We build automation cells for press shops and sell them through dealers and integrators. They need a floor-standing six-axis robot arm that lifts heavy pressings out of one press and lays them in the next.

1. Volume: 1,500 a year.
2. Payload 200 kg, with its centre of mass up to 300 mm in front of the tool face. Reach 2.60 m from the vertical axis to the wrist centre.
3. Speed: at least 100°/s at base, shoulder and elbow, and 130°/s at each wrist axis.
4. Travel: at least 300° in all about the base. The wrist bends at least 115° either way, and the forearm rolls at least 270° either way.
5. It returns to a taught point within 0.1 mm.
6. Tool face to ISO 9409-1-160.
7. It stands on a concrete floor within 1,250 x 1,100 mm, connections and their cover included. A spare robot must go back on the same floor fixing, in the same place, without levelling.
8. Mass up to 1,800 kg with everything that is fixed to the floor. Our customers' cranes lift 2 t.
9. Oil mist, scale dust and coolant spray: motors, gears and electronics sealed to IP65.
10. It runs from our cabinet: 480 V servo drives (three of 20 A, three of 8 A continuous), a 24 V brake supply cut by the stop circuit, a second 24 V supply behind a key switch, and an RS-485 link.
11. It keeps its position when the mains is off. After a stop, each joint can be freed by hand at the robot, one at a time. A lamp on the arm shows when the motors are live.
12. The arm carries the customer's vacuum equipment: three ejectors of 104 x 148 x 72 mm and 1.1 kg, and a four-valve block of 1.6 kg, with air at 6 bar.
13. One fitter can change any motor on site, so none weighs over 25 kg. He can set an axis back to zero without a measuring machine.

## Design

**What 200 kg asks of the joints**

The load weighs 1,962 N. With the tool face 200 mm from the wrist centre, its lever there is 200 + 300 = 500 mm, so bend and roll must each hold 981 Nm, or 1,005 Nm with the hand. At the elbow the lever is √(1,642.5² + 200²) = 1,655 mm, which makes 3,250 Nm from the load alone. At the shoulder, at full reach, it is 2.78 m and 5,450 Nm, before any of the arm's own weight.

I split the reach into an offset of 320 mm at the base, a lower arm of 1,125 mm, and a forearm of 1,142.5 mm that lies 200 mm above the elbow axis. With the lower arm leaned to 85° this gives 320 + 1,121 + 1,160 = 2,601 mm.

**Carrying the arm's weight at the shoulder**

I estimate the whole moment at the shoulder at 12,200 Nm. The chosen reducer is rated at 5,400 Nm, so something else must carry the rest. A counterweight that gives 8.5 kNm on a 0.6 m lever would weigh 1,440 kg, which the mass limit rules out. A gas cylinder is compact, but its pressure needs checking for life. I use steel springs in a cylinder that swings on trunnions at the rear of the frame and pulls on the lower arm 232 mm from the shoulder axis.

The pull rises from about 17 kN upright to 38 kN at 85°, where it gives 38 x 0.225 = 8.5 kNm. One spring of 33 mm wire could do this by strength, but it would be about 290 mm long when solid, and only 198 mm is left at full stroke. Four nested springs fit. The core spring is worst stressed: 8 x 4,150 x 145.5 / (π x 12.5³) = 790 MPa, or about 885 MPa with the curvature factor. Upright it still sees about 445 MPa, and the springs' fatigue life under such a swing must be worked out before release. They are wound right and left hand in turn, so that their coils cannot mesh.

**Six drives against their loads**

Cycloidal reducers with their own main bearings serve axes 1, 2, 3, 5 and 6. On the first three and on axis 5 they bear 2.5 times their rating for short peaks.

- Axis 1 carries no weight moment. The load at 3.1 m has 1,900 kg m² and the arm adds its own, so the 7,700 Nm peak gives under 4 rad/s². Full speed takes half a second or more.
- Axis 2 keeps an estimated 5,200 Nm after the balancer, against 5,400 Nm. The worst pose is at about 30° of lean, where the springs still pull weakly. The motor holds 27 x 242.73 x 0.85 = 5,570 Nm.
- Axis 3 needs an estimated 4,650 Nm against 4,900 Nm. At 110°/s its motor turns at 4,950 rpm of 5,000, so there is no more speed to be had.
- Axis 4 holds 12 x 105 x 0.96 = 1,210 Nm, of which load and hand take 83%.
- Axis 5 holds 10 x 156.9 x 0.80 = 1,255 Nm, of which load and hand take 80%. The reducer is rated at 1,120 Nm.
- Axis 6 has 430 Nm, enough for a load centred 219 mm off the flange axis.

Friction in the screwed joints carries the torque. The tightest are those of axis 5: fifteen M10 on a 52 mm radius see 54 kN at peak and hold about 108 kN at a friction of 0.15.

**A forearm that cables can pass through**

Motors 5 and 6 could stand behind the elbow and drive through nested shafts. That would take less than 200 Nm off axis 3, and it would fill the forearm with shafts and add bevel gears. I put both motors in the wrist and keep the forearm hollow.

The forearm is a cast tube on two taper roller bearings 338 mm apart. The load puts 1,962 x 1,787 / 338 = 10.4 kN on the front one. Two spur stages (14:130 and 13:147 teeth) turn it from a motor beside it, which leaves the middle free for a fixed liner of 78 mm bore. The price is 2.2 arcmin of gear play.

In the wrist, a motor in line with the bend axis would stand 215 mm out from the cheek. Laid crosswise in the wrist's body, it drives through four spur gears under a cover 52 mm high.

**Cables that twist**

The harness rises through axis 1, climbs inside the lower arm, and runs through the forearm. Axis 1 twists 590 mm of it by 170°, and axis 4 twists 1,010 mm by 300°. Both are under 300° a metre. Motors 1 to 5 get single screened cores for their phases, because thin cables bear more twist. The leads of motor 6 have the hardest life: I estimate that they flex as on a 27 mm radius where 46 mm is usual, and the cheek has no more room. This stays open: they need cables proved at 27 mm, or a deeper cable cheek cover.

**Position and brakes without mains**

A sealed recess in the frame holds two boards. One reads six resolvers, and its battery keeps the turn counts. The other has six buttons, each of which moves one brake from the stop circuit's supply to the key-switched one. A yellow lamp stands on the gear cover.

**Ends of travel**

A 40 mm steel pin stops axis 1. At peak torque it takes 7,700 / 0.27 = 28.5 kN, which bends its root at about 460 MPa, so the 42CrMo4 must be quenched and tempered.

Axes 2 and 3 end on rubber blocks 45 mm high. A stalled shoulder drive presses with 13,500 / 0.236 = 57 kN. I estimate 1.3 kJ taken at 25 mm of squeeze, still to be tested in NBR. A full-speed run at full reach carries 2.8 kJ in the load alone, so the controller must brake first. The wrist dampers have only 4 mm of rubber above their screw heads and serve at creep speed. None of this is enough if the controller fails, and on axis 1 the load alone brings ½ x 1,900 x 1.92² = 3.5 kJ to a bare pin. Before release, axes 1, 2, 3 and 5 need shock absorbers that stop load and arm from full speed unaided, and axis 1 a thicker pin, since even over 20°, or 94 mm, the load's 3.5 kJ adds 37 kN to the drive's 28.5 kN. Their size must be worked out; they may not cut the 85° of lean that the reach needs, and 8° past it the balancer's piston meets its guide sleeve, so the balancer may need more stroke.

**Iron castings and what they ask**

The structure is ductile iron, sand-cast round cores, with about 3 mm of stock on most machined faces. Welded boxes would need many bosses and bearing seats added, then stress relief. Aluminium has nearly the same stiffness for its mass, but the lower arm's 10 mm wall would have to grow to about 24 mm.

The three gear and cheek covers are gravity die-cast aluminium. Gears are 16MnCr5, hobbed and case-hardened, with flanks, bores and seats ground. Brackets are laser-cut and bent. The cable mouth and button guard are injection-moulded. Motors, reducers, bearings, seals and connectors are bought.

**Floor, build and service**

A 38 mm steel plate stays on the floor, held by eight M20 anchors. Their pull in an emergency stop, and the concrete it asks for, are still to be worked out. Four pads ground to one height carry the base, and a round and a diamond pin 889 mm apart locate it. Eight M24 screws hold it down.

Frame, reducer 1 and base are joined first, since the reducer's M16 screws go in from below, and are then lowered onto the pins. Motor 1, the shoulder drive and the lower arm follow, then the arm housing with its gears, the wrist, the balancer, the harness and the covers. Each axis has a pair of reamed holes for a zero gauge.

At zero, axes 2 and 3 also take a 20 mm locking pin each, of quenched and tempered 42CrMo4. The lower arm then stands upright, where the balancer pulls straight through the shoulder axis and adds no moment. The elbow is right above the shoulder, so each pin bears about the 4,650 Nm of axis 3 at most. At the elbow that is 4,650 / 0.2065 = 22.5 kN across a gap of 12 mm, which bends the pin at about 170 MPa.

**Check against the brief**

1. Volume: the processes suit 1,500 a year. Cost: not costed.
2. Reach: met, 2.60 m. Payload: to be tested, since axes 2 and 3 have only 4% and 5% in hand over estimated loads. The heavier castings may use that up, so the moments must first be reworked from the masses as drawn, and a reducer that falls short made larger.
3. Speed: met by the gearing, 110°/s on axes 1 to 3 and 150°/s or more at the wrist. With full load in its worst pose axis 2 asks 5,200 x 1.92 / 0.85 = 11.7 kW of a 5.5 kW motor for a moment, and axis 3 likewise 10.5 kW, so loaded speed isn't shown. The motor's torque curve must allow this at 4,450 and 4,950 rpm, or both axes need stronger motors; then it is to be tested.
4. Travel: met, 340°, ±130° and ±300°. The shock absorbers may take up to 40° of it about the base and 15° each way at the bend.
5. Repeatability: missed on axes 1 and 4, else to be tested. At full reach the spur gears of axis 1 alone leave 0.16 / 115 / 37.34 x 2,800 = 0.10 mm at the tool face, and no weight takes it up, so these gears must be ground for half the play. They stay whole, so that motor 1 can be drawn out and put back. The play of axis 4 is 0.3 mm at a 500 mm lever if no weight holds the teeth to one side, as when the hand points straight down. Before release its 147-tooth wheel must be split and sprung to take up the play, at the cost of friction, and widened with its pinion under a deeper gear cover, since their teeth already limit the peak torque. The 130-tooth wheel stays whole, so that motor 4 can be drawn out and put back, and leaves 0.34 of the 2.2 arcmin, or 0.05 mm.
6. Tool face: met, eleven M12 and a 12 mm dowel hole on a 160 mm circle. Room for screw heads interrupts the 100 mm pilot in three places.
7. Floor: met, 1,111 x 964 mm with the hood. Pads and pins take a spare without levelling.
8. Mass: the budget is 1,497 kg. The castings as drawn bring an estimated 9% more, still under 1,800 kg. To be weighed.
9. IP65: to be tested.
10. Cabinet: met for the drives, 18 A on three motors and 6.6 A at most on the others, all continuous. Peak torque takes 45 A and up to 16 A for seconds: can the buyer's drives give that? The cabinet must also supply 24 V for the measurement board and the lamp, which the brief doesn't list. Can the buyer add that?
11. Position, release and lamp: provided, to be tested.
12. Vacuum equipment: met for room, on a plate over the arm housing with its own air line. Whether 6 bar reaches the ejectors through 5.9 m of 8 mm bore isn't shown. The buyer must give their air consumption, and the hose may have to be wider.
13. Service: the heaviest motor weighs 23 kg. Each takes its brake with it, so the lower arm is first set upright and the forearm level, and axes 2 and 3 are locked with the two pins from the tool kit. An axis whose motor is dead must be brought there by crane, with its brake freed. For axis 2 a strap must also hold the arm down, since at 85° the balancer's 8,500 Nm outdoes the empty arm's 12,200 - 5,450 = 6,750 Nm and would throw it up. Motors 4 to 6 may come out only while the hand hangs straight down, where no load can swing it. Motors 5 and 6 also need the wrist's cable cover off, so single-handed exchange is to be tested. Zeroing needs only pin gauges.

The model doesn't yet have the changes due before release: it still lacks the shock absorbers and any added balancer stroke, the thicker pin and closer-meshing gears of axis 1, and the split, wider 147-tooth wheel with its wider pinion and deeper gear cover.

design.py (build123d, millimetres) builds the pieces and their assembly, and ends with product, the parts list, where each made piece names the folder of its shop programs. Its other words: bodies: what moves as one, the first standing still; joins: how the copies of a body hold; joints: a tree, each at 0 in the pose drawn; loops: pins that close a linkage; couples: gears, screws, belts and cables; springs: their two ends; cables: drawn only; order: each copy with the way it comes from, and how far; show: about six seconds of the product at work; stands: false if it is held, hung or bolted down; mounted: what a wall, door or bench holds; yearly: how many are made in a year; spec: the ratings, loads, sizes and flows of such a product; drives: what moves each axis; tools: tool points with their payload; harnesses: wires and cables with their ends, holds and runs, cut to length; tolerances: datums, sizes and fits that matter, by piece. Part 1 of 5:

FILE: design.py
"""Six-axis industrial robot, 200 kg payload and 2.60 m reach, on its floor plate, with the user's vacuum valve plate.

Each link has its own frame. In the zero pose x points forward, y to the robot's left and z up.
Outlines are lists of circles (u, v, r) with a taut line round them; a negative r is a hollow.
Corners are (u, v, radius). Profiles of round pieces are (radius, height) or (radius, height, corner radius).
"""
import math
from collections import defaultdict, namedtuple
from dataclasses import dataclass, replace
from functools import cache

from build123d import *


# ---------------------------------------------------------------- Axes
SHOULDER_X, SHOULDER_Z = 320, 780
ARM_LENGTH, ELBOW_RISE, FOREARM, WRIST = 1125, 200, 1142.5, 200
POSE = {1: -2.5, 2: -50, 3: 55.5, 4: 99, 5: 49.5, 6: -22}
RANGE = {1: (-170, 170), 2: (-65, 85), 3: (-180, 70), 4: (-300, 300), 5: (-130, 130), 6: (-360, 360)}
SPEED = {1: 110, 2: 110, 3: 110, 4: 190, 5: 150, 6: 210}
PAYLOAD, LOAD_OFFSET = 200, 300

# ---------------------------------------------------------------- Shop practice and screws
# Cap screws to M16 are class 12.9, zinc-flake coated. They, the rod eye and the stop pin are set with threadlocker.
DRAFT, STOCK, LEAD_IN, PLAY, SLIP, PRESS = 1.5, 3, 0.8, 0.06, 0.02, 0.04
CAST_LEAD_IN, RING_LEAD_IN, RING_SLOPE = 1.5, {2.5: 1, 3: 1, 5: 1.5}, 30  # at a cast mouth; for an O-ring, by its cord
EDGE_BREAK = 0.35  # on cut edges that a hand meets
PITCH = {3: 0.5, 4: 0.7, 5: 0.8, 6: 1, 8: 1.25, 10: 1.5, 12: 1.75, 16: 2, 20: 2.5, 24: 3}
CLEARANCE = {3: 3.4, 4: 4.5, 5: 5.5, 6: 6.6, 8: 9, 10: 11, 12: 13.5, 16: 17.5, 20: 22, 24: 28}
HEAD = {3: (5.5, 2.5), 4: (7, 3), 5: (8.5, 4), 6: (10, 5), 8: (13, 6), 10: (16, 8), 12: (18, 10), 16: (24, 14), 24: (36, 19)}  # ISO 4762: head, key

# ---------------------------------------------------------------- Bought drives
# A motor gives its stall torque without end at low speed, its power near 2500 rpm, and its top speed and peak torque for seconds.
# Each pinion is pressed in or on as far as a shoulder, clocked by a parallel key; the fit alone bears over twice the peak torque.
Motor = namedtuple("Motor", "name rating amps side length flange spigot circle screw shaft shaft_length seat grip key kg")
LARGE_MOTOR = Motor("Large motor", "AC servo motor 480 V 5.5 kW, stall 27 Nm at 18 A, peak 66 Nm, top speed 5000 rpm, with resolver, holding brake and bored shaft", 18, 156, 285, 16, 130, 165, 10, 32, 50, 20, 0.04, (6, 6, 22), 23)
ROLL_MOTOR = Motor("Roll motor", "AC servo motor 480 V 3 kW, stall 12 Nm at 6.6 A, peak 30 Nm, top speed 4000 rpm, with resolver, holding brake and bored shaft", 6.6, 116, 235, 12, 95, 130, 8, 24, 46, 15, 0.03, (5, 5, 20), 10.8)
WRIST_MOTOR = Motor("Wrist motor", "AC servo motor 480 V 2.5 kW, stall 10 Nm at 5.5 A, peak 25 Nm, top speed 4000 rpm, with resolver, holding brake and stepped shaft", 5.5, 116, 215, 12, 95, 130, 8, 24, 46, 20, 0.03, (6, 6, 22), 9.5)
FLANGE_MOTOR = Motor("Flange motor", "AC servo motor 480 V 1.6 kW, stall 6.5 Nm at 3 A, peak 16 Nm, top speed 3500 rpm, with resolver, holding brake, bored shaft and leads", 3, 92, 180, 10, 80, 100, 6, 19, 30, 11, 0.025, (4, 4, 12), 5.2)
MOTOR_ROTOR, MOTOR_STATOR, MOTOR_LEVELS = 0.56, 0.86, (0.08, 0.09, 0.67, 0.75, 0.85)  # as shares of a motor's side and length
MOTOR_RIBS, MOTOR_JOINT = 0.66, 0.9
MOTOR_SEALS, MOTOR_SEAL_Z = {32: (47, 7), 24: (40, 7), 19: (32, 7)}, 1  # radial shaft seals, by shaft: outside, width; the lip faces the gear oil
KEY_DEPTHS = {4: (2.5, 1.8), 5: (3, 2.3), 6: (3.5, 2.8)}  # DIN 6885, by width: in the shaft, in the hub
MOTOR_PLUGS, PLUG_PITCH = {"Large motor": (23, 8), "Roll motor": (17, 7), "Wrist motor": (17, 7), "Flange motor": (17, 7)}, 30  # thread and poles of the 630 V power plugs; each resolver has an M12 plug of its own
Reducer = namedtuple("Reducer", "name rating ratio flange thickness spigot spigot_length body body_end carrier back face bore face_seal kg")
REDUCERS = {  # heights from the back of the case flange toward the output
    1: Reducer("Reducer 1", "hollow cycloidal reducer 37.34:1, 3100 Nm", 37.34, 440, 60, 372, 12, 380, 108, 310, -8, 123, 90, 96, 82),
    2: Reducer("Reducer 2", "cycloidal reducer 242.73:1, 5400 Nm", 242.73, 395, 40, 340, 18, 340, 91, 290, -14, 101, 37, 170, 66),
    3: Reducer("Reducer 3", "cycloidal reducer 270.176:1, 4900 Nm", 270.176, 336, 30, 284, 34, 284, 77, 250, -32, 92, 37, 186, 53),
    5: Reducer("Reducer 5", "cycloidal reducer 50:1, 1120 Nm, with input shaft in its own bearings", 50, 199, 14, 176, 20, 176, 47, 146, -20, 59, 32, 60, 14),
    6: Reducer("Reducer 6", "cycloidal reducer 81:1, 450 Nm", 81, 160, 24, 124, 36, 124, 28, 104, -34, 34, 20, 40, 6.3),
}

# ---------------------------------------------------------------- Gears
Gear = namedtuple("Gear", "module teeth shift width thin")  # thin: its share of the backlash
PINION_1, CENTRE_GEAR = Gear(2.5, 18, 0.2, 30, 0.08), Gear(2.5, 92, -0.2, 24, 0.08)
PINION_4, LAY_WHEEL = Gear(1.25, 14, 0.4, 27, 0.045), Gear(1.25, 130, -0.4, 20, 0.045)
LAY_PINION, TUBE_WHEEL = Gear(2, 13, 0.4, 42, 0.04), Gear(2, 147, -0.4, 38, 0.04)
PINION_5, IDLER, WHEEL_5, HUB_5 = Gear(2, 29, 0, 12, 0.06), Gear(2, 47, 0, 12, 0.06), Gear(2, 91, 0, 12, 0.06), 17
# The flanks are ground after hardening. The centres of a mesh may close by 0.22 (axis 1), 0.11 (axis 4) and 0.16 (axis 5) before it binds;
# the spur gears leave those axes 0.1, 2.2 and 0.3 arcmin of play.
BEARINGS = {"32930": (150, 210, 38), "32926": (130, 180, 32), "22210": (50, 90, 28), "22208": (40, 80, 28), "6013": (65, 100, 18), "6205": (25, 52, 15), "NJ204": (20, 47, 14)}
SEALED_BEARINGS = {"22210": "sealed spherical roller bearing BS2-2210-2RS", "22208": "sealed spherical roller bearing BS2-2208-2RS", "6013": "sealed ball bearing 6013"}
C3_BEARINGS = ("22210", "NJ204")  # both their rings are pressed, so they are bought with the larger clearance
CIRCLIPS = {52: (55, 2), 80: (83.5, 2.5), 90: (93.5, 3)}  # DIN 472, by bore: groove, thickness
SEALS = {"Pipe seal": (85, 110, 12), "Front tube seal": (180, 210, 15), "Rear tube seal": (110, 140, 12), "Rod wiper": (60, 75, 8)}

# ---------------------------------------------------------------- Floor plate and base
PLATE_T, PAD_STOCK, PAD_T, PAD_D, PAD_SEAT = 38.1, 12.7, 12.3, 190, 0.6  # the pads are ground to one height and lie in milled seats
PLATE_FRONT, PLATE_BACK, PLATE_HALF, PLATE_R, PLATE_CORNER, PLATE_EDGE = 484, -540, 482, 528, 68, 1
ANCHORS = [(404, 275), (262, 415), (-95, 446), (-452, 442)]
PLATE_HOLES = [(447, 92), (88, 448), (-249, 446), (-504, 317)]
BOLT_R, BOLT_ANGLES, FOOT_T = 400, (37.5, 52.5), 42
GUIDE_HOLE, JACK_HOLE = (303, 325), (347, 323)
# A round pin locates the base, and a diamond pin in the opposite foot clocks it; the two spacings may differ by 0.12.
# Each pair of holes is reamed in one set-up, within a zone of GUIDE_POSITION, so the spacings scatter by 0.09.
GUIDE_PIN, GUIDE_SHANK, GUIDE_LAND, GUIDE_POSITION = (16, 38), (12, 20), 3, 0.09
SKIN_HOLE, SKIN_HOLE_D = (7, 288), 26
FOOT = [(300, -120, 8), (413, -114, 14), (510, -18, 14), (510, 18, 14), (413, 114, 14), (300, 120, 8)]
FOOT_SLOPE = [(290, -20, 1), (530, -20, 1), (530, 44, 1), (424, 44, 8), (342, 127, 14), (290, 127, 1)]
FOOT_POCKET = [(358, -94, 24), (540, -94, 24), (540, 94, 24), (358, 94, 24)]
BASE_SKIN = [(0, -3), (351, -3), (347, 130, 12), (312, 140, 20), (263, 170, 6), (261, 187, 3), (251, 189, 3), (239, 254, 3), (0, 254)]
BASE_WELL = [(0, 141), (200, 141, 10), (224, 176, 8), (226, 260), (0, 260)]
BASE_HOLLOW = [(0, -10), (338, -10), (335, 119, 8), (306, 127, 10), (243, 163, 8), (206, 124, 10), (150, 97, 10), (0, 97)]
DECK_Z, DECK_T, DECK_CIRCLE = 135, 35, 120
RIB = [(250, 125, 2), (320, 125, 2), (297, 186, 4), (250, 186, 2)]
RIB_WIDTH, RIB_HOLE_R, RIB_ANGLES = 22, 274, range(21, 130, 15)
DRAIN_POCKET, DRAIN_FLOOR, DRAIN = [(241, -62, 16), (380, -68, 16), (380, 68, 16), (241, 62, 16)], 75, (241, 24, 164)
DRAIN_WALL = [(227, -77, 22), (342, -80, 8), (342, 80, 8), (227, 77, 22)]
OIL_WAY_X, OIL_WAY_Z, OIL_WAY_D, OIL_WAY_RING = 85, 116, 14, (23, 3.6)  # from under reducer 1 to the drain plug
NECK_X, NECK_HALF, NECK_TOP, NECK_WALL = -420, 195, 195, 14
NECK_WINDOW = [(-150, 30, 15), (150, 30, 15), (150, 162, 15), (-150, 162, 15)]
STOP_LUG, STOP_LUG_TOP = [(-300, -23, 6), (-243, -21, 6), (-243, 21, 6), (-300, 23, 6)], 245
PANEL, PANEL_T = [(-176, 8, 8), (176, 8, 8), (176, 184, 8), (-176, 184, 8)], 6.35
PANEL_SCREWS = [(y, z) for y in (-164, 0, 164) for z in (18, 174)]
POWER_SOCKET, SIGNAL_SOCKET, USER_SOCKET, AIR_INLET, EARTH_STUD = (0, 60), (-24, 116), (24, 116), (-105, 56), (105, 60)
EARTH_BAR, EARTH_BAR_AT, EARTH_BAR_PITCH = (104, 12, 10), (-365, 75, 142), 8  # on two bare lugs behind the connector plate
HOOD_T, HOOD_BACK, HOOD_FRONT, HOOD_WING = 3.04, -627, -398, -485
HOOD_HALF, HOOD_SLOPE, HOOD_BOTTOM = 250, 35, 4
PIPE_D, PIPE_BORE, PIPE_COLLAR, PIPE_Z, PIPE_SEAL_Z = 85, 77, 112, (100, 328), 308

# ---------------------------------------------------------------- Frame
FRAME_Z, FRAME_TOP = 258, 328
DRUM = [(0, 255), (237, 255), (237, 278, 2), (233, 282, 2), (231, 318, 14), (150, FRAME_TOP, 50), (0, FRAME_TOP)]
DRUM_HOLLOW = [(0, 250), (183, 250), (183, 269), (174, 269), (172, 306, 12), (46, 306), (46, 340), (0, 340)]
CHEEK_R, CHEEK_Y, CHEEK_SEAT, MOTOR_2_Y = 214, (-36, 112), 16, 95
CHEEK = [(75, 320, 20), (190, 320, 20), (497, 612, 18), (SHOULDER_X, SHOULDER_Z, CHEEK_R), (95, 730, 40)]
CHEEK_FACE = [(77, 320, 18), (188, 320, 18), (462, 596, 16), (SHOULDER_X, SHOULDER_Z, 206), (97, 730, 36)]
CHEEK_RECESS = [(93, 372, 18), (212, 372, 18), (448, 606, 16), (SHOULDER_X, SHOULDER_Z, 191), (101, 728, 26)]
CHEEK_WEB, RECESS_Y = -22, 58
CHEEK_DOME = [(0, 40), (175, 40), (165, 56), (112, 98, 6), (0, 98)]
CHEEK_HOLLOW = [(0, -45), (201, -45), (200, 13), (167, 13), (167, 33), (160, 33), (158, 42), (100, 78, 10), (62, 78), (62, 110), (0, 110)]
CHIN = [[(78, 350, 18), (216, 350, 18), (452, 584, 14), (78, 594, 18)], [(78, 416, 16), (276, 416, 16), (292, 432, 12), (78, 440, 16)]]
BOWL = {300: [(78, -12, 20), (200, -10, 22), (140, 135, 30), (76, 190, 18)], 402: [(77, -14, 20), (268, -8, 26), (268, 200, 24), (75, 206, 18)]}
BOX = [(55, 396, 10), (301, 396, 10), (279, 628, 10), (55, 650, 10)]
BOX_ROOM, BOX_Y = [(71, 412, 14), (283, 412, 14), (264, 613, 14), (71, 632, 14)], (114, 230)
BOX_SCREWS = [(64, 405), (180, 404), (291, 405), (271, 620), (168, 631), (64, 640)]
BOX_PORT, BOX_PORT_D, BUNDLE_D = (104, 168, 652), 56, 24
WING, WING_Y = [(-95, 296, 8), (70, 296, 8), (70, 646, 8), (48, 646, 8)], (196, 212)
WING_BOSSES = [(32, 572), (22, 520), (22, 398), (-38, 400)]
TOP_LUG, TOP_LUG_HOLE = [(250, 950, 4), (412, 940, 4), (394, 1008, 6), (262, 1012, 6)], (352, 990)
STOP_LUG_R, STOP_LUG_Y, CHEEK_SEAM = (197, 274), -103, (9, 12)
STOP_PIN_X, STOP_PIN_D, STOP_PIN_Z, STOP_BOSS_Z = 270, 40, 203, 325
STOP_SOCKET, STOP_THREAD = 40, (20, 45, 67)  # the socket takes the knock, the thread only keeps the pin in
MOTOR_1_ANGLE, MOTOR_1_Z = 135, 352
# The cradle's outer ear overhangs the drum, so the saddle under the balancer is deep, and its root runs in below the drum's step
CRADLE_SIDE = [(-193, 286, 14), (-96, 286, 14), (-343, 636, 66), (-432, 535, -60), (-335, 455, 45)]
CRADLE_FRONT = [(-194, 264, 30), (60, 264, 2), (60, 720, 2), (10, 720, 2), (10, 365, 60), (-248, 365, 120), (-400, 488, 60), (-400, 720, 2), (-450, 720, 2), (-450, 458, 40)]
CRADLE_BOSSES, CRADLE_BAR = [(-317, 548), (-267, 548), (-290, 484), (-240, 484)], [(-297, 516, 10), (-260, 516, 10)]
COVER_T, LID_T, GASKET_T, GASKET_GAP, HARD_GASKET_T = 4.76, 3.04, 1, 0.85, 0.3
BUTTON_X, BUTTON_Z, BUTTON_PITCH = 118, 500, 20
LID, LID_SIZE, LID_WINDOW, VENT_THREAD = (238, 462), (62, 72), (34, 44), (12, 1.5)
GUARD_R, GUARD_HALF, GUARD_HEIGHT = 21, 50, 16
BOARD_T, BOARD_SPACER, BOX_FLOOR = 1.6, 12, 118
MEASURING_BOARD, MEASURING_AT, MEASURING_HOLES = (90, 180), (214, 512), [(-39, -84), (39, -84), (39, 84), (-39, 84), (39, 0), (-24, 2)]
MEASURING_PEGS = [(-40.9, y) for y in (-58.5, -37.9, -9.1, 14.1, 42.9)]  # of the Micro-Fit headers
BRAKE_BOARD, BRAKE_HOLES = (76, 140), [(-32, -40), (32, -40), (32, 40), (-32, 40)]
BATTERY, BATTERY_AT = (56, 30, 18), (120, 436)

# ---------------------------------------------------------------- Balancer, along its own axis from the trunnions
TRUNNION, CRANK_R = (-343, -195, 636), 232
CRADLE_HALF, TRUNNION_FACE, TRUNNION_BEARING, TRUNNION_CLIP = 255, 198, 212, 240.3
CAN_BACK, CAN_WALL, CAN_FRONT = -150, 322, 352
CAN = [(160, -153), (170, -153), (170, 340, 30), (84, 344, 8), (78, 355), (47, 355), (47, CAN_WALL), (160, CAN_WALL, 4)]
CAN_HOLLOW = [(0, -200), (CAN[0][0], -200), CAN[-1], CAN[-2], (CAN[-2][0], 400), (0, 400)]
CAN_LOBES, LOBE_SPREAD, LOBE_R, CAN_SCREW_R = (112, 232, 352), 20, 17, 180
END_PLATE_T, END_PLATE_HOLE = 15.88, 120
DOME, DOME_T, DOME_SCREW_R = [(0, 22), (42, 22, 10), (60, 0, 9), (100, 0)], 2.66, 87
ROD_D, EYE_R, EYE_WIDTH, EYE_NECK, EYE_THREAD = 60, 54, 46, 68, (36, 3, 48)
PISTON_BACK, SPRING_SEATS, PISTON_FRONT, ROD_END = -145, (-127, -123, -119, -115), -111, -123  # with the rod fully in
Spring = namedtuple("Spring", "wire outer coils free hand")
# Together the springs pull with 17 kN when the arm is upright, and 38 kN at full stroke, where their wire sees under 890 MPa.
# They are wound right and left hand in turn, so that their coils cannot mesh. Their ends are closed and ground flat.
SPRINGS = {"Outer spring": Spring(25, 308, 4.5, 620, "right"), "Middle spring": Spring(20, 248, 5.75, 640, "left"), "Inner spring": Spring(16, 198, 7.5, 660, "right"), "Core spring": Spring(12.5, 158, 9.75, 690, "left")}
SLEEVE_END, BUSH, BUSH_OVERSIZE = 172, (60, 66, 50), (0.05, 0.03)  # bore F7, outside m6: pressed in, it leaves the chromed rod 0.06 of play

# ---------------------------------------------------------------- Lower arm, from axis 2
ARM_INNER, ARM_RIDGE, ARM_OUTER = (-108, -0.092), (-165, -0.075), (-385, 0)  # y at axis 2, and its slope along the arm
ARM_OUTLINES = {
    ARM_INNER: [(0, 0, 189), (-45, 235, 240), (-304, 680, 480), (0, ARM_LENGTH, 148), (-660, 600, -620)],
    ARM_RIDGE: [(0, 0, 192), (-22, 235, 250), (-295, 720, 500), (0, ARM_LENGTH, 153), (-505, 430, -400)],
    ARM_OUTER: [(0, 0, 160), (-40, 250, 200), (-250, 720, 400), (0, ARM_LENGTH, 134), (-500, 560, -490)],
}
ARM_CROWN = [(-420, -220, 1), (-420, 1320, 1), (-306, 1320, 1), (-376, 800, 900), (-376, 300, 500), (-244, -220, 1)]
ARM_WALL = 10
HUB_SEAT, HUB_WALL, HUB_CIRCLE = -85, 27, 120
HUB_SKIRT = [(0, 42), (184, 42, 1), (186, 135), (0, 135)]
HUB_SOCKET = [(0, 30), (175, 30), (174, 80, 3), (66, 80), (58, 91, 3), (0, 91)]
HUB_MOUTH = [(0, 103), (85, 103, 20), (100, 115, 6), (150, 115, 12), (152, 400), (0, 400)]
ELBOW_SEAT, ELBOW_WALL, ELBOW_CIRCLE, ELBOW_TUNNEL = -232, 38, 111, 280
ELBOW_RELIEF = [(0, 190), (190, 190), (160, 227, 8), (92, 227), (86, 235, 3), (0, 235)]
ELBOW_DISH = [(0, 247), (78, 247, 20), (97, 280), (0, 280)]
ELBOW_MOUTH = {-273: [(0, ARM_LENGTH, 125), (0, ARM_LENGTH - 6, 125)], -390: [(0, ARM_LENGTH, 134), (0, ARM_LENGTH - 62, 122)]}
ARM_WINDOWS = [(58, 455), (36, 668)]
EARS, EAR_R = ((-255, -227), (-163, -135)), 45
EYE_PIN_FLOAT = 0.4  # under the eye sleeve's flange, so that the screw clamps the bearing and not the ears
BLOCK_R, BLOCK_ANGLES, BLOCK_Y, SHOULDER_BUFFER_R = (180, 296), (3, 31), -46, 236
ARM_PADS = [[(102, 862), (102, 840)], [(8, 844), (8, 822)], [(114, 550)], [(102, 270)], [(18, 270)]]
ARM_STUDS = [(106, 396), (108, 542), (-12, 392)]
ARM_SCOOP, ARM_SCOOP_R, ARM_DENT = (197, -150, 192), 20, (-122, -286, 902)
DAMPER, DAMPER_SLEEVE, DAMPER_HOLLOW_R = (66, 54, 20), (11, 6.5), 105
# The buffers of axes 2 and 3 are cored blocks, bonded to plates whose screws stand beside them, 36 under the striking face.
BUFFERS, BUFFER_PLATE_T, BUFFER_EAR = {"Shoulder buffer": (66, 54, 45), "Elbow buffer": (72, 38, 45)}, 3.04, 13
(SHOULDER_BUFFER, ELBOW_BUFFER), BUFFER_CORES = BUFFERS.values(), (-11, 11)

# ---------------------------------------------------------------- Arm housing and tube, from axis 3
BARREL = [(0, -170), (173, -170), (166, -150, 30), (124, -105, 40), (122, 110, 60), (130, 150, 40), (128, 222, 10), (118, 228), (117, 247), (0, 247)]
BARREL_HOLLOW = [(0, -225), (87, -225), (87, -131), (82, -131), (82, -116), (108, -104, 8), (108, 152, 8), (97, 165), (97, 178), (102, 178), (102, 255), (0, 255)]
NOSE_X, FRONT_BEARING_X, REAR_BEARING_X, GEAR_FACE_X = 244, 175, -128, -215
GEAR_CASE = [(0, ELBOW_RISE, 174), (250, 118, 44), (250, 246, 44), (160, 215, 110)]
GEAR_ROOM = [(0, ELBOW_RISE, 152), (246, 122, 28), (246, 242, 28), (160, 215, 88)]
GEAR_COVER_BACK = [(0, ELBOW_RISE, 116), (190, 135, 30), (195, 235, 30), (140, 222, 66)]
GEAR_COVER_X = (-262, -300)
DOWEL_FLOAT, WRIST_DOWEL_HOLE = 1, 10.1  # the wrist's dowel only clocks it; the spigot centres it and the screws carry the torque
MOTOR_4, MOTOR_4_X, GEAR_WALL_X = (225, 150), -115, -135
LAY_FRONT_X, TUBE_WHEEL_X, LAY_REAR_X, REAR_SEAL_X = -160, -232, -240, -264
LAY_RIB_T, LAY_RIB_X, LAY_RIB_REACH, LAY_RIB_ANGLES = 10, -243, 160, (0, 90, 270)  # they tie the layshaft's boss to the gear cover's rim
RING_Y, MOTOR_3_Y = -140, -85
RING = [(0, 62), (132, 62, 10), (167, 100, 12), (169, 143), (0, 143)]
RING_HOLLOW = [(0, 70), (62, 70), (62, 101), (139, 101, 3), (139, 150), (0, 150)]
WEB, WEB_Y = [(0, 0, 150), (150, 95, 25), (140, 190, 20), (-165, 190, 20), (-172, 66, 24)], (-116, -66)
FRONT_LUG, LOW_LUG, FILL_BOSS = [(120, -70, 8), (262, 12, 8), (262, 62, 8), (110, 95, 8)], [(-14, -206, 28), (-30, -140, 34)], (-200, -103, 42)
WEB_BOSS, BARREL_BOSS, SADDLE_HOLE = (122, 61), (85, 116, 267), (-66, 326)
NOSE_LUG, NOSE_LUG_X, NOSE_BOSS = [(-34, 46, 8), (34, 46, 8), (42, 88, 4), (-42, 88, 4)], (168, 220), (0, 64, 13)
# The nose meets the front buffer of axis 3, and the ledge the rear one, 2 degrees outside the range. They lie in pockets of the lower arm, so that the gear case passes over them.
STOP_NOSE, STOP_LEDGE, STOP_NOSE_Y, OVERRUN = (178, 263, 18, 60), (-56, -36), -215, 2
ELBOW_STOP_R, ELBOW_STOP_Y, ELBOW_BLOCK_Y, ELBOW_POCKET_Y = 220, -197, -177, -219
SADDLE_X, SADDLE_HALF, SADDLE_Z = (-138, 134), 60, 348
TUBE_TAIL, TUBE_COLLAR, TUBE_FLANGE, TUBE_END = -280, 246, 614, 636.5
TUBE_BORE = [(45.5, 649.5), (45.5, 612, 10), (74, 580, 20), (86, 470, 80), (88, 290, 20), (58, 225, 20), (57, -100, 30), (45.5, -135, 30), (45.5, -285)]
TUBE_SKIN = [(117, 262, 2), (103, 276, 14), (98, 480, 200), (87, 560, 100), (87, 607.5, 2), (116, 612)]
# The wheel is pressed on cold, with 65 kN, so that it slides into mesh at its true size; the fit alone bears 4,000 N m, and its key is DIN 6885-3. The nut clamps wheel, rear cone and preload ring against the shoulder.
TUBE_THREAD, TUBE_KEY, TUBE_SPIGOT, TUBE_CIRCLE = (120, 2), (32, 11, 63), 130, 100
WHEEL_SEAT, WHEEL_GRIP, TUBE_SHOULDER_X, TAB_WIDTH, TAB_WASHER_T = 125, 0.09, -118, 14, 2
MOUTH, MOUTH_T, MOUTH_SCREW_R = [(38.8, -42), (39.1, -13, 18), (56, 19, 11), (72, 19, 7), (78, 0, 5), (92, 0)], 3, 99
LINER_D, LINER_WALL, LINER_LENGTH, LINER_BUSH = 84, 3, 920, (85, 95, 20)
LINER_LIP, LINER_LIP_LENGTH = 0.4, 3  # the bush snaps in behind it, since acetal shrinks out of its fit in the cold

# ---------------------------------------------------------------- Wrist, from its centre
FORK_BACK, FORK_R, FORK_BACK_R, FORK_SEAM, FORK_GAP = -368, 118, 95, 143, 96
FORK_WAIST = [(0, 0, 121), (FORK_BACK, 0, 113)]
FORK_NECK = [(0, -509), (115, -509), (117, -440, 300), (104, -330), (0, -330)]
NECK_HOLLOW = [(0, -516), (60, -516), (60, -493), (84, -490, 8), (86, -470, 10), (98, -455, 10), (92, -380), (0, -380)]
THROAT = [(220, -200, 40), (220, 200, 40), (-407, 200, 34), (-170, 29.2, 32), (-170, -29.2, 32), (-407, -200, 34)]
FORK_ROOM = [(FORK_BACK, 0, 88), (-300, -64, 28), (-204, 0, 22), (-300, 64, 28)]
GEAR_POCKET_BACK, GEAR_POCKET_FLOOR, OIL_WALL = -125, 110, 8  # the wall parts the oil of axis 5 from the motor room
CHEEK_COVERS = {1: (23, 52, 27), -1: (22, 46, 24)}  # height of the wall, height in all, width of the bevel
CHEEK_RIM, CHEEK_SCREW_INSET, REDUCER_5_Y = 23, 10, 136
CALIBRATION_NOTCH = [(92, -19, 6), (140, -19, 6), (140, 19, 6), (92, 19, 6)]
GEARS_5_Y, CARRIER_5_PILOT, INPUT_BEARING, INPUT_BEARING_Y = 159, 124, (25, 47, 12), (87, 135)
# The tilt wheel is drawn on by a stud in the shaft's thread, so no bearing takes the force; the fit alone bears 240 N m against a peak of 66, and its key clocks it.
# Axis 5 runs in the two main bearings of its reducer and, in the other cheek, the support bearing.
INPUT_SEAT, INPUT_SHOULDER_Y, PINION_5_SHOULDER = 22, 151, 12
RIM_HOLE, FLANK_HOLE, TILT_HOLE = (-498, 0, 115), (-360, 54, -111), (61, 0, -79)
THROAT_DAMPER, THROAT_SLOPE = (-218, 63.8), 35.8
TILT_R, TILT_FACE, MOTOR_6_X, TILT_HUBS = 80, 128, 72, (-92, 80)
TILT_HOLLOW = [(0, 60), (37, 60), (37, 84), (54, 84, 2), (54, 93), (59, 93), (59, 180), (0, 180)]
JOURNAL_BORE, JOURNAL_CIRCLE, JOURNAL_BEARING_Y = 40, 26.3, -100
LEAD_CHANNEL_Y, LEAD_GROMMET_Y, LEADS_D = -62, -78, 11
PLUG_PLATE_AT, PLUG_PLATE_T, LEAD_SOCKETS, SOCKET_STEM = (-386, -63), 3.04, {"m6": (0, 34), "r6": (0, -34)}, 12
# Tool face after ISO 9409-1-160: eleven M12, a dowel hole 12 H7 and a pilot 100 H7.
TOOL_FLANGE = [(0, -38), (52, -38), (52, -42), (62, -42), (64, -36), (86, -32), (90, -20), (100, -20), (100, 0), (50, 0), (50, -20), (0, -20)]
TOOL_CIRCLE, CLUSTER_R, CLUSTER_ANGLES = 80, 38, [a + b for a in (0, 120, 240) for b in (-27, 0, 27)]

# ---------------------------------------------------------------- Cable brackets: a foot, a rise and a tongue that carries a clamp
Bracket = namedtuple("Bracket", "t width heel knee rise reach holes")
BRACKETS = {
    "Cable bracket": Bracket(3.04, 50, -14, 16, 22, 76, [(0, -16), (0, 16)]),
    "Arm bracket": Bracket(4.76, 50, -14, 18, 28, 76, [(0, -16), (0, 16)]),
    "Frame bracket": Bracket(6.35, 50, -16, 22, 317, 190, [(0, -16), (0, 16)]),
    "Wrist bracket": Bracket(3.04, 38, -9, 15, 18, 46, [(0, -10), (0, 10)]),
}
ARM_BRACKET_Y = -358
CLAMP_WIDTH, CLAMP_T, CLAMP_LINING, CLAMP_SCREW, CLAMP_EAR, TONGUE_END = 20, 2, 3, 5, 7, 22
CLAMP_SPREAD = {33: 28, 30: 28, 16: 20, 11: 20}  # by the lining's bore: from its middle to each screw

# ---------------------------------------------------------------- Signal lamp, on the gear cover; it is lit while the motors are on
LAMP_BOSS_Z, LAMP_LEAN, LAMP_STEM, LAMP_STEM_END = 330, 20, 12, -12
LAMP_BRACKET = Bracket(4.76, 30, -14, 18, 28, 50, [(0, 0)])
LAMP_SHELF, LAMP_ON_SHELF = 38, 21

# ---------------------------------------------------------------- Valve plate, on the arm housing
VALVE_PLATE, VALVE_Z, VALVE_T = [(-210, -148, 4), (185, -148, 4), (185, 185, 4), (-210, 185, 4)], 420, 9.53
POST_X, POST_WIDTH, POST_T, POST_SCREW_Z = (-95, 92), 44.45, 12.7, 337
EJECTOR, EJECTORS, EJECTOR_SCREWS = (104, 148, 72), [(32, -72, 0), (-55, 106, 0), (-55, 106, 72)], [(-40, -60), (40, 62)]
NIPPLE, NIPPLE_D, NIPPLE_LENGTH, HOSE_D = (32, 26), 25, 50, 36
SUCTION_HOSES = [
    [(290, -62, 430), (357, -108, 365), (389, -152, 246), (443, -120, 46), (603, -10, -198), (728, 85, -365), (893, 165, -485), (1050, 212, -560), (1135, 224, -630), (1152, 226, -705)],
    [(237, 140, 440), (345, 148, 360), (410, 152, 218), (479, 165, -80), (534, 205, -425), (571, 245, -768), (558, 256, -970), (537, 270, -1086)],
    [(215, 118, 505), (292, 10, 425), (310, -92, 335), (345, -142, 200), (470, -85, 30), (560, 10, -160), (652, 150, -392), (669, 235, -632), (658, 280, -890), (622, 295, -1014), (592, 310, -1109)],
]
VALVE_ISLAND, ISLAND_AT, ISLAND_SCREWS = (84, 150, 44), (-165, -70), [(-30, -66), (30, 66)]


# ================================================================ Sketches and features
X, Y, Z = Vector(1, 0, 0), Vector(0, 1, 0), Vector(0, 0, 1)
CUT = Mode.SUBTRACT


def XY(z):
    return Plane.XY.offset(z)


def XZ(y):
    return Plane.XZ.offset(-y)


def YZ(x):
    return Plane.YZ.offset(x)


def facing(way, x=0, y=0, z=0):
    """The plane through a point that looks along way."""
    return Plane((x, y, z), x_dir=Y if abs(way.X) > 0.1 and abs(way.Y) < 1e-9 else X, z_dir=way)


def polar(r, angle, centre=(0, 0)):
    return centre[0] + r * math.cos(math.radians(angle)), centre[1] + r * math.sin(math.radians(angle))


def ring(r, count, start=0):
    return [polar(r, start + 360 * k / count) for k in range(count)]


def both_sides(spots):
    return [(u, side * v) for u, v in spots for side in (1, -1)]


def mirrored(items):
    """Spots or circles as seen from the other side."""
    return [(u, -v, *rest) for u, v, *rest in items[::-1]]


def around(items):
    """Each item of a closed chain, between its two neighbours."""
    return zip(items[-1:] + items[:-1], items, items[1:] + items[:1])


def rounded(corners):
    """The outline of a polygon with a radius at each corner."""
    corners = [(*c, 0)[:3] for c in corners]
    if sum(a[0] * b[1] - b[0] * a[1] for _, a, b in around(corners)) < 0:
        corners.reverse()
    circles = []
    for before, (u, v, r), after in around(corners):
        p = Vector(u, v)
        a, b = (Vector(*before[:2]) - p).normalized(), (Vector(*after[:2]) - p).normalized()
        centre = p + (a + b) * (r / abs(a.cross(b).Z)) if r else p
        circles.append((centre.X, centre.Y, math.copysign(r, b.cross(a).Z)))
    return circles


def oblong(u0, u1, v0, v1, r):
    return rounded([(u0, v0, r), (u1, v0, r), (u1, v1, r), (u0, v1, r)])


def grown(circles, by):
    return [(u, v, r + by) for u, v, r in circles]


def tangent_normal(a, b):
    return math.degrees(math.atan2(b[1] - a[1], b[0] - a[0]) - math.acos((a[2] - b[2]) / math.dist(a[:2], b[:2])))


def outline(circles, plane=Plane.XY):
    """The sketch inside a taut line round the circles, taken anticlockwise."""
    if len(circles) == 1:
        return plane * Pos(*circles[0][:2]) * Face(Wire.make_circle(circles[0][2]))
    edges = []
    for before, circle, after in around(circles):
        start, end, r = tangent_normal(before, circle), tangent_normal(circle, after), circle[2]
        sweep = (end - start) % 360 if r > 0 else -((start - end) % 360)
        if r:
            edges.append(Edge.make_three_point_arc(*(polar(r, start + sweep * k / 2, circle) for k in range(3))))
        edges.append(Edge.make_line(polar(r, end, circle), polar(after[2], end, after)))
    return plane * Face(Wire(edges))


def chamfered(profile, size=LEAD_IN):
    """The profile with its square outside corners broken."""
    points = []
    for before, corner, after in around([Vector(*c[:2]) for c in rounded(profile)]):
        a, b = before - corner, after - corner
        if corner.X > 0 and b.cross(a).Z > 0 and abs(a.dot(b)) < 1e-6 and min(a.length, b.length) > 2.2 * size:
            points += [corner + a.normalized() * size, corner + b.normalized() * size]
        else:
            points.append(corner)
    return [(p.X, p.Y) for p in points]


def thickened(line, t):
    """The section of a sheet of thickness t that lies to the left of a line with bend radii."""
    points = [Vector(*p[:2]) for p in line]
    ways = [(b - a).normalized() for a, b in zip(points, points[1:])]
    other = []
    for given, p, a, b in zip(line, points, ways[:1] + ways, ways + ways[-1:]):
        q = p + Z.cross(a + b) * (t / (1 + a.dot(b)))
        other.append((q.X, q.Y, *(r - math.copysign(t, a.cross(b).Z) for r in given[2:])))
    return list(line) + other[::-1]


def turn(profile, plane=Plane.XY, mode=Mode.ADD):
    """Revolves a profile about the plane's normal."""
    side = Plane(plane.origin, x_dir=plane.x_dir, z_dir=-plane.y_dir)
    return revolve(outline(rounded(profile), side), Axis(plane.origin, plane.z_dir), mode=mode)


def tube(bore, outside, z0, z1):
    return [(bore / 2, z0), (outside / 2, z0), (outside / 2, z1), (bore / 2, z1)]


def pad(circles, level, start, end, edge=0, draft=DRAFT, mode=Mode.ADD, both=False):
    """Extrudes an outline from one level to another, with draft and a radius on its far edge, or on both."""
    first, last = level(start), level(end)
    with BuildPart() as feature:
        if draft:
            loft([outline(circles, first), outline(grown(circles, -abs(end - start) * math.tan(math.radians(draft))), last)], ruled=True)
        else:
            extrude(outline(circles, first), abs(end - start), dir=(last.origin - first.origin).normalized())
        if edge:
            ends = (first, last) if both else (last,)
            fillet([e for e in feature.edges() if any(abs(p.to_local_coords(e @ 0.5).Z) < 1e-3 for p in ends)], edge)
    return feature.part if mode == Mode.PRIVATE else add(feature.part, mode=mode)


def blend(part, radius):
    """Rounds the edges along which the last feature met the piece."""
    fillet(part.edges(Select.NEW), radius)


def housing_seat(size):
    """The bore for a bearing's outer ring: M7 leaves a ball bearing its play, a roller bearing takes P7."""
    outside = BEARINGS[size][1]
    return round(outside - (0.01 if size[0] == "6" else 0.025 + 0.00015 * outside), 2)


def pitch_r(gear):
    return gear.module * gear.teeth / 2


def tip_r(gear):
    return pitch_r(gear) + gear.module * (1 + gear.shift)


def cut_teeth(gear, z0, z1):
    """Cuts involute teeth of 20 degrees; one tooth is centred on the x axis."""
    m, pressure = gear.module, math.radians(20)
    base, root, over = pitch_r(gear) * math.cos(pressure), tip_r(gear) - 2.25 * m, tip_r(gear) + 0.05
    thickness = m * (math.pi / 2 + 2 * gear.shift * math.tan(pressure)) - gear.thin

    def half_tooth(r):
        roll = math.acos(min(base / r, 1))
        return math.degrees(thickness / (2 * pitch_r(gear)) + math.tan(pressure) - pressure - math.tan(roll) + roll)

    low = root + 0.25 * m
    flank = [(r, half_tooth(r)) for r in (over, (over + low) / 2, low)]
    foot, step = half_tooth(low) + math.degrees(0.2 * m / root), 360 / gear.teeth
    left, right = [polar(r, a) for r, a in flank], [polar(r, step - a) for r, a in flank]
    floor, top = [left[2], polar(root, foot), polar(root, step - foot), right[2]], [right[0], polar(over + m, step / 2), left[0]]
    gap = Face(Wire([Edge.make_three_point_arc(*left), *map(Edge.make_line, floor, floor[1:]), Edge.make_three_point_arc(*right[::-1]), *map(Edge.make_line, top, top[1:])]))
    extrude([Pos(0, 0, z0) * Rot(0, 0, step * k) * gap for k in range(gear.teeth)], z1 - z0, dir=Z, mode=CUT)


@dataclass
class Holes:
    """Holes that go down from a plane: "drill", "tap", "ream" or "seat" (a spot face). above: stock or slope over the mouth."""
    plane: Plane
    spots: list
    d: float
    depth: float
    kind: str = "drill"
    through: bool = False
    above: float = 4

    def from_behind(self):
        behind = Plane(self.plane.offset(-self.depth).origin, x_dir=self.plane.x_dir, z_dir=-self.plane.z_dir)
        return replace(self, plane=behind, spots=[(u, -v) for u, v in self.spots])

    def seen_from(self, place):
        return replace(self, plane=Plane(place.location.inverse() * self.plane.location))

    def drill(self):
        """Diameter and full depth of the drilled hole."""
        if self.kind == "tap":
            d = self.d - PITCH[self.d]
            return round(d + 0.01, 1), self.depth + (0 if self.through else 2 * PITCH[self.d])
        return (round(self.d) - (0.2 if self.d < 13 else 0.5) if self.kind == "ream" else self.d), self.depth

    def solids(self):
        r, (core, deep) = self.d / 2, self.drill()
        bottom = -self.depth - (STOCK + 1 if self.through else 0)
        profile = [(0, self.above), (r, self.above), (r, bottom)]
        if self.through or self.kind == "seat":
            profile += [(0, bottom)]
        else:
            profile += [(core / 2, bottom), (core / 2, -deep)] * (self.kind == "tap") + [(0, -deep - 0.3 * core)]
        hole = turn(profile, mode=Mode.PRIVATE)
        return [self.plane * Pos(u, v) * hole for u, v in self.spots]

    def threads(self):
        ends = [[list(self.plane.from_local_coords((u, v, z))) for z in (0, -self.depth)] for u, v in self.spots]
        return [{"male": False, "d": self.d, "pitch": PITCH[self.d], "from": a, "to": b} for a, b in ends]


@dataclass
class Bore:
    """A bored seat that goes down from a plane, with a lead-in whose slope is measured from the axis."""
    plane: Plane
    d: float
    depth: float
    lead_in: float = LEAD_IN
    above: float = 6
    fit: bool = True
    slope: float = 45

    def solids(self):
        r, c = self.d / 2, self.lead_in
        mouth = [(r + c, self.above), (r + c, 0), (r, -lead_length(self))] if c else [(r, self.above)]
        return [turn([(0, self.above), *mouth, (r, -self.depth), (0, -self.depth)], self.plane, Mode.PRIVATE)]


@dataclass
class Chamfer:
    """The lead-in of a bore that was cut before. behind: the bore lies above the plane, and the cutter comes through it."""
    plane: Plane
    d: float
    lead_in: float
    slope: float = 45
    behind: bool = False

    def solids(self):
        r, c, h = self.d / 2, self.lead_in, lead_length(self) * (2 if self.behind else -2)
        return [turn([(0, 0), (r + c, 0), (r - c, h), (0, h)], self.plane, Mode.PRIVATE)]


def lead_length(mouth):
    return mouth.lead_in / math.tan(math.radians(mouth.slope))


def ring_bore(plane, d, depth, cord):
    """A bore into which an O-ring is pushed."""
    return Bore(plane, d, depth, RING_LEAD_IN[cord], slope=RING_SLOPE)


@dataclass
class Flat:
    """A raised face, milled down to the plane inside an outline."""
    plane: Plane
    circles: list
    above: float = 6

    def solids(self):
        return [pad(self.circles, self.plane.offset, 0, self.above, draft=0, mode=Mode.PRIVATE)]


@dataclass
class Slot:
    """A milled slot with round ends, whose floor is the plane."""
    circles: list
    plane: Plane
    depth: float

    def solids(self):
        return [pad(self.circles, self.plane.offset, 0, self.depth, draft=0, mode=Mode.PRIVATE)]


@dataclass
class BackFace:
    """A seat or groove under the plane, cut by a disc that comes through a bore."""
    plane: Plane
    d: float
    bore: float
    width: float = 6

    def solids(self):
        return [turn(tube(0, self.d, -self.width, 0), self.plane, Mode.PRIVATE)]


def clip_groove(ring_face, bore):
    d, thickness = CIRCLIPS[bore]
    return BackFace(ring_face.offset(thickness + 0.15), d, bore, thickness + 0.15)


def machine(*features):
    add([solid for feature in features for solid in feature.solids()], mode=CUT)


@dataclass
class Bolting:
    """A set of cap screws. The plane is the joint face and looks toward the heads."""
    plane: Plane
    spots: list
    d: int
    length: int
    grip: float

    def tapped(self, wall=None):
        return Holes(self.plane, self.spots, self.d, wall or math.ceil(self.length - self.grip + 1.5 * PITCH[self.d]), "tap", bool(wall))

    def clear(self, above=4):
        return Holes(self.plane.offset(self.grip), self.spots, CLEARANCE[self.d], self.grip, through=True, above=above)

    def seats(self, above=8, d=None):
        return Holes(self.plane.offset(self.grip), self.spots, d or HEAD[self.d][0] + 2, 0, "seat", above=above)


# ================================================================ Where the links and the drives stand
BASE = Pos(0, 0, PLATE_T - PAD_SEAT + PAD_T) * Rot(0, 0, -90)
FRAME = BASE * Rot(0, 0, POSE[1])
ARM = FRAME * Pos(SHOULDER_X, 0, SHOULDER_Z) * Rot(0, POSE[2], 0)
HOUSING = ARM * Pos(0, 0, ARM_LENGTH) * Rot(0, POSE[3], 0)
FORK = HOUSING * Pos(FOREARM, 0, ELBOW_RISE) * Rot(POSE[4], 0, 0)
TILT = FORK * Rot(0, POSE[5], 0)
TOOL = TILT * Rot(POSE[6], 0, 0)

# The balancer's crank points at the trunnions when the lower arm is upright.
TO_TRUNNION = Vector(TRUNNION[0] - SHOULDER_X, 0, TRUNNION[2] - SHOULDER_Z)
CRANK = TO_TRUNNION.normalized() * CRANK_R + Y * TRUNNION[1]
TO_EYE = (FRAME.inverse() * ARM * Pos(CRANK)).position - Vector(TRUNNION)
EYE_X = TO_TRUNNION.length - CRANK_R
STROKE = TO_EYE.length - EYE_X
BALANCER = FRAME * Pos(TRUNNION) * Rot(0, -math.degrees(math.atan2(TO_EYE.Z, TO_EYE.X)), 0)
ROD = BALANCER * Pos(STROKE, 0, 0)

def bearing_of(a, b):
    return math.degrees(math.atan2(b[1] - a[1], b[0] - a[0]))


def meshed(gear, at, angle, mate, mate_at):
    """The angle at which mate meshes with a gear that stands at angle."""
    toward = bearing_of(at, mate_at)
    return toward + 180 + 180 / mate.teeth + (toward - angle) * gear.teeth / mate.teeth


def between_gears(a, to_a, b, to_b):
    """The centre that lies at the given distances from a and b."""
    span = math.dist(a, b)
    return polar(to_a, bearing_of(a, b) + math.degrees(math.acos((to_a ** 2 + span ** 2 - to_b ** 2) / (2 * to_a * span))), a)


AXIS_4 = (0, ELBOW_RISE)
MOTOR_1 = polar(pitch_r(PINION_1) + pitch_r(CENTRE_GEAR), MOTOR_1_ANGLE)
LAYSHAFT = between_gears(AXIS_4, pitch_r(LAY_PINION) + pitch_r(TUBE_WHEEL), MOTOR_4, pitch_r(PINION_4) + pitch_r(LAY_WHEEL))
IDLER_X = [-pitch_r(WHEEL_5) - k * pitch_r(IDLER) for k in (1, 3)]
MOTOR_5_X = IDLER_X[1] - pitch_r(IDLER) - pitch_r(PINION_5)
WRIST_FACE = TUBE_END - FOREARM

MOTORS = {1: LARGE_MOTOR, 2: LARGE_MOTOR, 3: LARGE_MOTOR, 4: ROLL_MOTOR, 5: WRIST_MOTOR, 6: FLANGE_MOTOR}
MOTOR_AT = {  # the flange's face, looking along the shaft
    1: Plane((*MOTOR_1, MOTOR_1_Z), x_dir=(1, -1, 0), z_dir=-Z),
    2: facing(-Y, SHOULDER_X, MOTOR_2_Y, SHOULDER_Z),
    3: facing(-Y, y=MOTOR_3_Y),
    4: facing(-X, MOTOR_4_X, *MOTOR_4),
    5: facing(Y, MOTOR_5_X, FORK_SEAM - 19),
    6: facing(X, MOTOR_6_X),
}
REDUCER_AT = {
    1: facing(-Z, z=FRAME_Z),
    2: facing(-Y, SHOULDER_X, CHEEK_SEAT, SHOULDER_Z),
    3: facing(-Y, y=RING_Y),
    5: facing(-Y, y=REDUCER_5_Y),
    6: facing(X, TILT_FACE),
}
CARRIER_AT = {**REDUCER_AT, 2: facing(-Y, y=CHEEK_SEAT), 3: facing(-Y, 0, RING_Y, ARM_LENGTH)}  # on the link that holds the carrier

# ================================================================ Screwed joints
MOTOR_BOLTS = {n: Bolting(Plane(MOTOR_AT[n].location * Rot(180, 0, 0)), ring(m.circle / 2, 4, 45), m.screw, {10: 30, 8: 25, 6: 20}[m.screw], m.flange) for n, m in MOTORS.items()}
CASE_BOLTS = {
    1: Bolting(REDUCER_AT[1], ring(204, 16, 11.25), 12, 80, REDUCERS[1].thickness),
    2: Bolting(REDUCER_AT[2], ring(184, 32, 5.625), 12, 60, REDUCERS[2].thickness),
    3: Bolting(REDUCER_AT[3], [polar(154, a + b) for a in range(20, 360, 60) for b in (-17, 0, 17)], 12, 50, REDUCERS[3].thickness),
    5: Bolting(facing(Y, y=REDUCER_5_Y - REDUCERS[5].thickness), ring(94, 24, 7.5), 6, 25, REDUCERS[5].thickness),
    6: Bolting(REDUCER_AT[6], ring(71.5, 8, 22.5), 8, 40, REDUCERS[6].thickness),
}
CLUSTERS = [polar(CLUSTER_R, a) for a in CLUSTER_ANGLES]
CARRIER_BOLTS = {
    1: Bolting(facing(-Z, z=DECK_Z), ring(DECK_CIRCLE, 12, 15), 16, 60, DECK_T),
    2: Bolting(facing(-Y, y=HUB_SEAT), ring(HUB_CIRCLE, 20, 9), 16, 50, HUB_WALL),
    3: Bolting(facing(-Y, 0, ELBOW_SEAT, ARM_LENGTH), ring(ELBOW_CIRCLE, 24), 12, 60, ELBOW_WALL),
    5: Bolting(facing(Y, y=REDUCER_5_Y - REDUCERS[5].face), ring(52, 15), 10, 70, 55),
    6: Bolting(facing(X, TILT_FACE + REDUCERS[6].face), CLUSTERS, 10, 35, 18),
}
BASE_BOLTS = Bolting(XY(-PAD_T), [polar(BOLT_R, a + b) for a in range(0, 360, 90) for b in BOLT_ANGLES], 24, 90, PAD_T + FOOT_T + 4)
PANEL_BOLTS = Bolting(Plane((NECK_X, 0, 0), x_dir=-Y, z_dir=-X), PANEL_SCREWS, 6, 16, PANEL_T)
EARTH_BAR_BOLTS = Bolting(facing(-X, *EARTH_BAR_AT), ring(EARTH_BAR[0] / 2 - 8, 2), 6, 20, EARTH_BAR[2])
HOOD_BOLTS = Bolting(XY(NECK_TOP), [(NECK_X + 9, y) for y in (-120, -40, 40, 120)], 6, 12, HOOD_T)
BOX_FACE = facing(Y, y=BOX_Y[1])
BOX_BOLTS = Bolting(BOX_FACE.offset(-GASKET_GAP), [(x, -z) for x, z in BOX_SCREWS], 6, 16, GASKET_GAP + COVER_T)
LID_BOLTS = Bolting(facing(Y, LID[0], BOX_Y[1] + COVER_T, LID[1]), [(-24, 29), (24, -29)], 4, 8, GASKET_GAP + LID_T)
GUARD_BOLTS = Bolting(facing(Y, BUTTON_X, BOX_Y[1] + COVER_T, BUTTON_Z), [(0, -76), (0, 76)], 4, 8, 3)
BATTERY_SCREWS = [(side * (BATTERY[0] / 2 + 6), 0) for side in (1, -1)]
SPACER_BOLTS = Bolting(facing(Y, y=BOX_FLOOR), [(x + u, v - z) for (x, z), spots in ((MEASURING_AT, MEASURING_HOLES), (BATTERY_AT, BATTERY_SCREWS)) for u, v in spots], 4, 6, 0)
END_PLATE_BOLTS = Bolting(facing(-X, CAN_BACK), [polar(CAN_SCREW_R, b - a) for a in CAN_LOBES for b in (-LOBE_SPREAD, 0, LOBE_SPREAD)], 12, 40, END_PLATE_T)
DOME_BOLTS = Bolting(facing(-X, CAN_BACK - END_PLATE_T), ring(DOME_SCREW_R, 4, -20), 8, 16, DOME_T)
SLEEVE_BOLTS = Bolting(facing(X, CAN_FRONT), ring(63, 6), 8, 30, 16)
PISTON_BOLTS = Bolting(facing(-X, ROD_END), ring(17, 4, 45), 12, 45, ROD_END - PISTON_BACK)
GEAR_COVER_SPOTS = [(*polar(164, a, AXIS_4), a) for a in (92, 128, 165, 201, 237, 272)] + [(134, 60, 280), (266, 88, 300), (284, 190, 0), (264, 277, 60), (151, 322, 70)]  # y, z, outward
GEAR_COVER_BOLTS = Bolting(facing(-X, GEAR_FACE_X), [(y, -z) for y, z, _ in GEAR_COVER_SPOTS], 8, 30, 16)
GEAR_COVER_DOWELS = Holes(GEAR_COVER_BOLTS.plane, [(-163, -191), (284, -150)], 8, 14, "ream")
MOUTH_BOLTS = Bolting(facing(-X, GEAR_COVER_X[1], *AXIS_4), ring(MOUTH_SCREW_R, 2, 70), 6, 16, MOUTH_T + 1.6)
LAMP_BOLT = Bolting(Plane((GEAR_COVER_X[1], 0, LAMP_BOSS_Z), x_dir=Z, z_dir=-X), LAMP_BRACKET.holes, 8, 16, LAMP_BRACKET.t)
WRIST_BOLTS = Bolting(facing(-X, WRIST_FACE), [polar(TUBE_CIRCLE, a + b) for a in range(45, 360, 90) for b in (-8, 8)], 12, 45, TUBE_END - TUBE_FLANGE)
WRIST_DOWEL = polar(TUBE_CIRCLE, 112)


def cheek_spots(front, side, back):
    """Spots along the rim of a wrist cheek: by angle at its two ends, by x between them."""
    r, taper = FORK_R - CHEEK_SCREW_INSET, FORK_R - FORK_BACK_R
    return both_sides([polar(r, a) for a in front] + [(x, r - taper * x / FORK_BACK) for x in side] + [polar(r - taper, a, (FORK_BACK, 0)) for a in back])


CHEEK_BOLTS = {
    1: Bolting(facing(Y, y=FORK_SEAM), cheek_spots((12, 36, 62, 88), range(-40, -360, -52), (112, 158)), 8, 30, 17),
    -1: Bolting(facing(-Y, y=-FORK_SEAM), cheek_spots([44], (-96, -262), [112]), 8, 30, 17),
}
IDLER_BOLTS = [Bolting(facing(Y, x, FORK_SEAM - 6), [(0, 0)], 8, 55, GEARS_5_Y + HUB_5 + 3 - FORK_SEAM + 6) for x in IDLER_X]
WHEEL_BOLT = Bolting(facing(Y, y=GEARS_5_Y + HUB_5 - 0.5), [(0, 0)], 8, 16, 3.5)
JOURNAL_BOLTS = Bolting(facing(-Y, y=TILT_HUBS[0] + 4), ring(JOURNAL_CIRCLE, 6), 6, 45, 34)
PLUG_PLATE_BOLTS = Bolting(facing(-Y, *PLUG_PLATE_AT), both_sides([(0, 59)]), 6, 12, PLUG_PLATE_T)
VALVE_BOLTS = Bolting(XY(VALVE_Z), both_sides([(x + dx, SADDLE_HALF + POST_T / 2) for x in POST_X for dx in (-13, 13)]), 6, 16, 3.3)
POST_BOLTS = {side: Bolting(facing(Y * side, 0, SADDLE_HALF * side, POST_SCREW_Z), [(x, 0) for x in POST_X], 10, 30, POST_T) for side in (1, -1)}


def block_end(angle, way):
    """An end face of the stop block on the lower arm, angle ahead of the arm's line."""
    return Plane(Rot(0, angle, 0) * Plane((0, BLOCK_Y - 2 - SHOULDER_BUFFER[1] / 2, SHOULDER_BUFFER_R), x_dir=Z, z_dir=X * way).location)


def elbow_stop(angle, face, way):
    """The seat on the lower arm of the buffer that a face of the arm housing meets, when that face is turned to angle."""
    seat = Plane((ELBOW_STOP_R, ELBOW_STOP_Y, face - way * ELBOW_BUFFER[2]), x_dir=X, z_dir=Z * way)
    return Plane(Pos(0, 0, ARM_LENGTH) * Rot(0, angle, 0) * seat.location)


ELBOW_STOPS = [elbow_stop(RANGE[3][1] + OVERRUN, STOP_NOSE[2], 1), elbow_stop(RANGE[3][0] - OVERRUN + STOP_LEDGE[0], 0, -1)]
BUFFER_SEATS = {"Shoulder buffer": [block_end(BLOCK_ANGLES[0], -1), block_end(BLOCK_ANGLES[1], 1)], "Elbow buffer": ELBOW_STOPS}
BUFFER_BOLTS = {name: [Bolting(seat, ring((BUFFERS[name][0] + BUFFER_EAR) / 2, 2), 6, 16, BUFFER_PLATE_T) for seat in seats] for name, seats in BUFFER_SEATS.items()}
DAMPER_SEATS = {
    "lower arm": [Plane((210, -220, 684), x_dir=Z, z_dir=X)],  # a fender for hoses
    "upper arm": [facing(Vector(*polar(1, 90 - THROAT_SLOPE)).rotate(Axis.X, 90 * side), THROAT_DAMPER[0], 0, THROAT_DAMPER[1] * side).offset(3) for side in (1, -1)],
}
DAMPER_BOLTS = {body: [Bolting(seat, [(0, 0)], 8, 20, 8) for seat in seats] for body, seats in DAMPER_SEATS.items()}
OIL_PLUGS = {  # the spot faces of the plugs, and the wall behind them unless a drilled way goes on
    "base": (facing(X, *DRAIN), [(0, 0)], 30),  # it shows whether reducer 1 leaks into the well round it
    "axis 1 drain": (facing(X, DRAIN[0], 0, OIL_WAY_Z), [(0, 0)], None),
    "axis 1 level": (facing(Y, 0, 230, 284), [(0, 0)], None),
    "frame": (facing(Y, y=82), [(420, -868), (318, -914), (322, -630)], 42),  # level, fill and drain of axis 2
    "drum": (XY(FRAME_TOP - 2), [(0, -110)], 20),
    "gear cheek cover": (CHEEK_BOLTS[1].plane.offset(CHEEK_COVERS[1][1] - 4), [(-400, 0)], 14),
    "arm housing": (facing(Y, y=-70), [(20, 118)], 34),
    "axis 3 fill": (facing(-X, *FILL_BOSS), [(0, 0)], None),
    "axis 4 drain": (facing(-Z, -178, -14, 29), [(0, 0)], 24),
    "gear cover": (facing(-X, GEAR_COVER_X[1]), [(202, -234)], 10),
    "tilt housing": (facing(-Z, z=-76), [(86, 0)], 24),
}
OIL_WAYS = {name: Holes(*OIL_PLUGS[name][:2], OIL_WAY_D, depth) for name, depth in (("axis 1 drain", DRAIN[0] - OIL_WAY_X + 4), ("axis 1 level", 62), ("axis 3 fill", 100))}


def zero_mark(way, *at, d=6, depth=6, through=False):
    return Holes(facing(way, *at), [(0, 0)], d, depth, "ream", through, 2)


# At each axis's zero two reamed holes, one in each link, take a two-pin gauge; those of axis 3 take one pin through both.
TILT_MARK, ELBOW_MARK = X.rotate(Axis.Y, 49), (-14, -206)
# Axes 2 and 3 are also locked at zero, by pins 20 x 130 from the tool kit, which hold the arm while a motor and its brake are out.
LOCK_PIN_D, LOCK_BOSS_R, LOCK_DEPTH = 20, 22, 28
SHOULDER_LOCK, SHOULDER_LOCK_Y, ELBOW_LOCK_Y = polar(228, 90 - sum(BLOCK_ANGLES) / 2), (-34, 18), -165
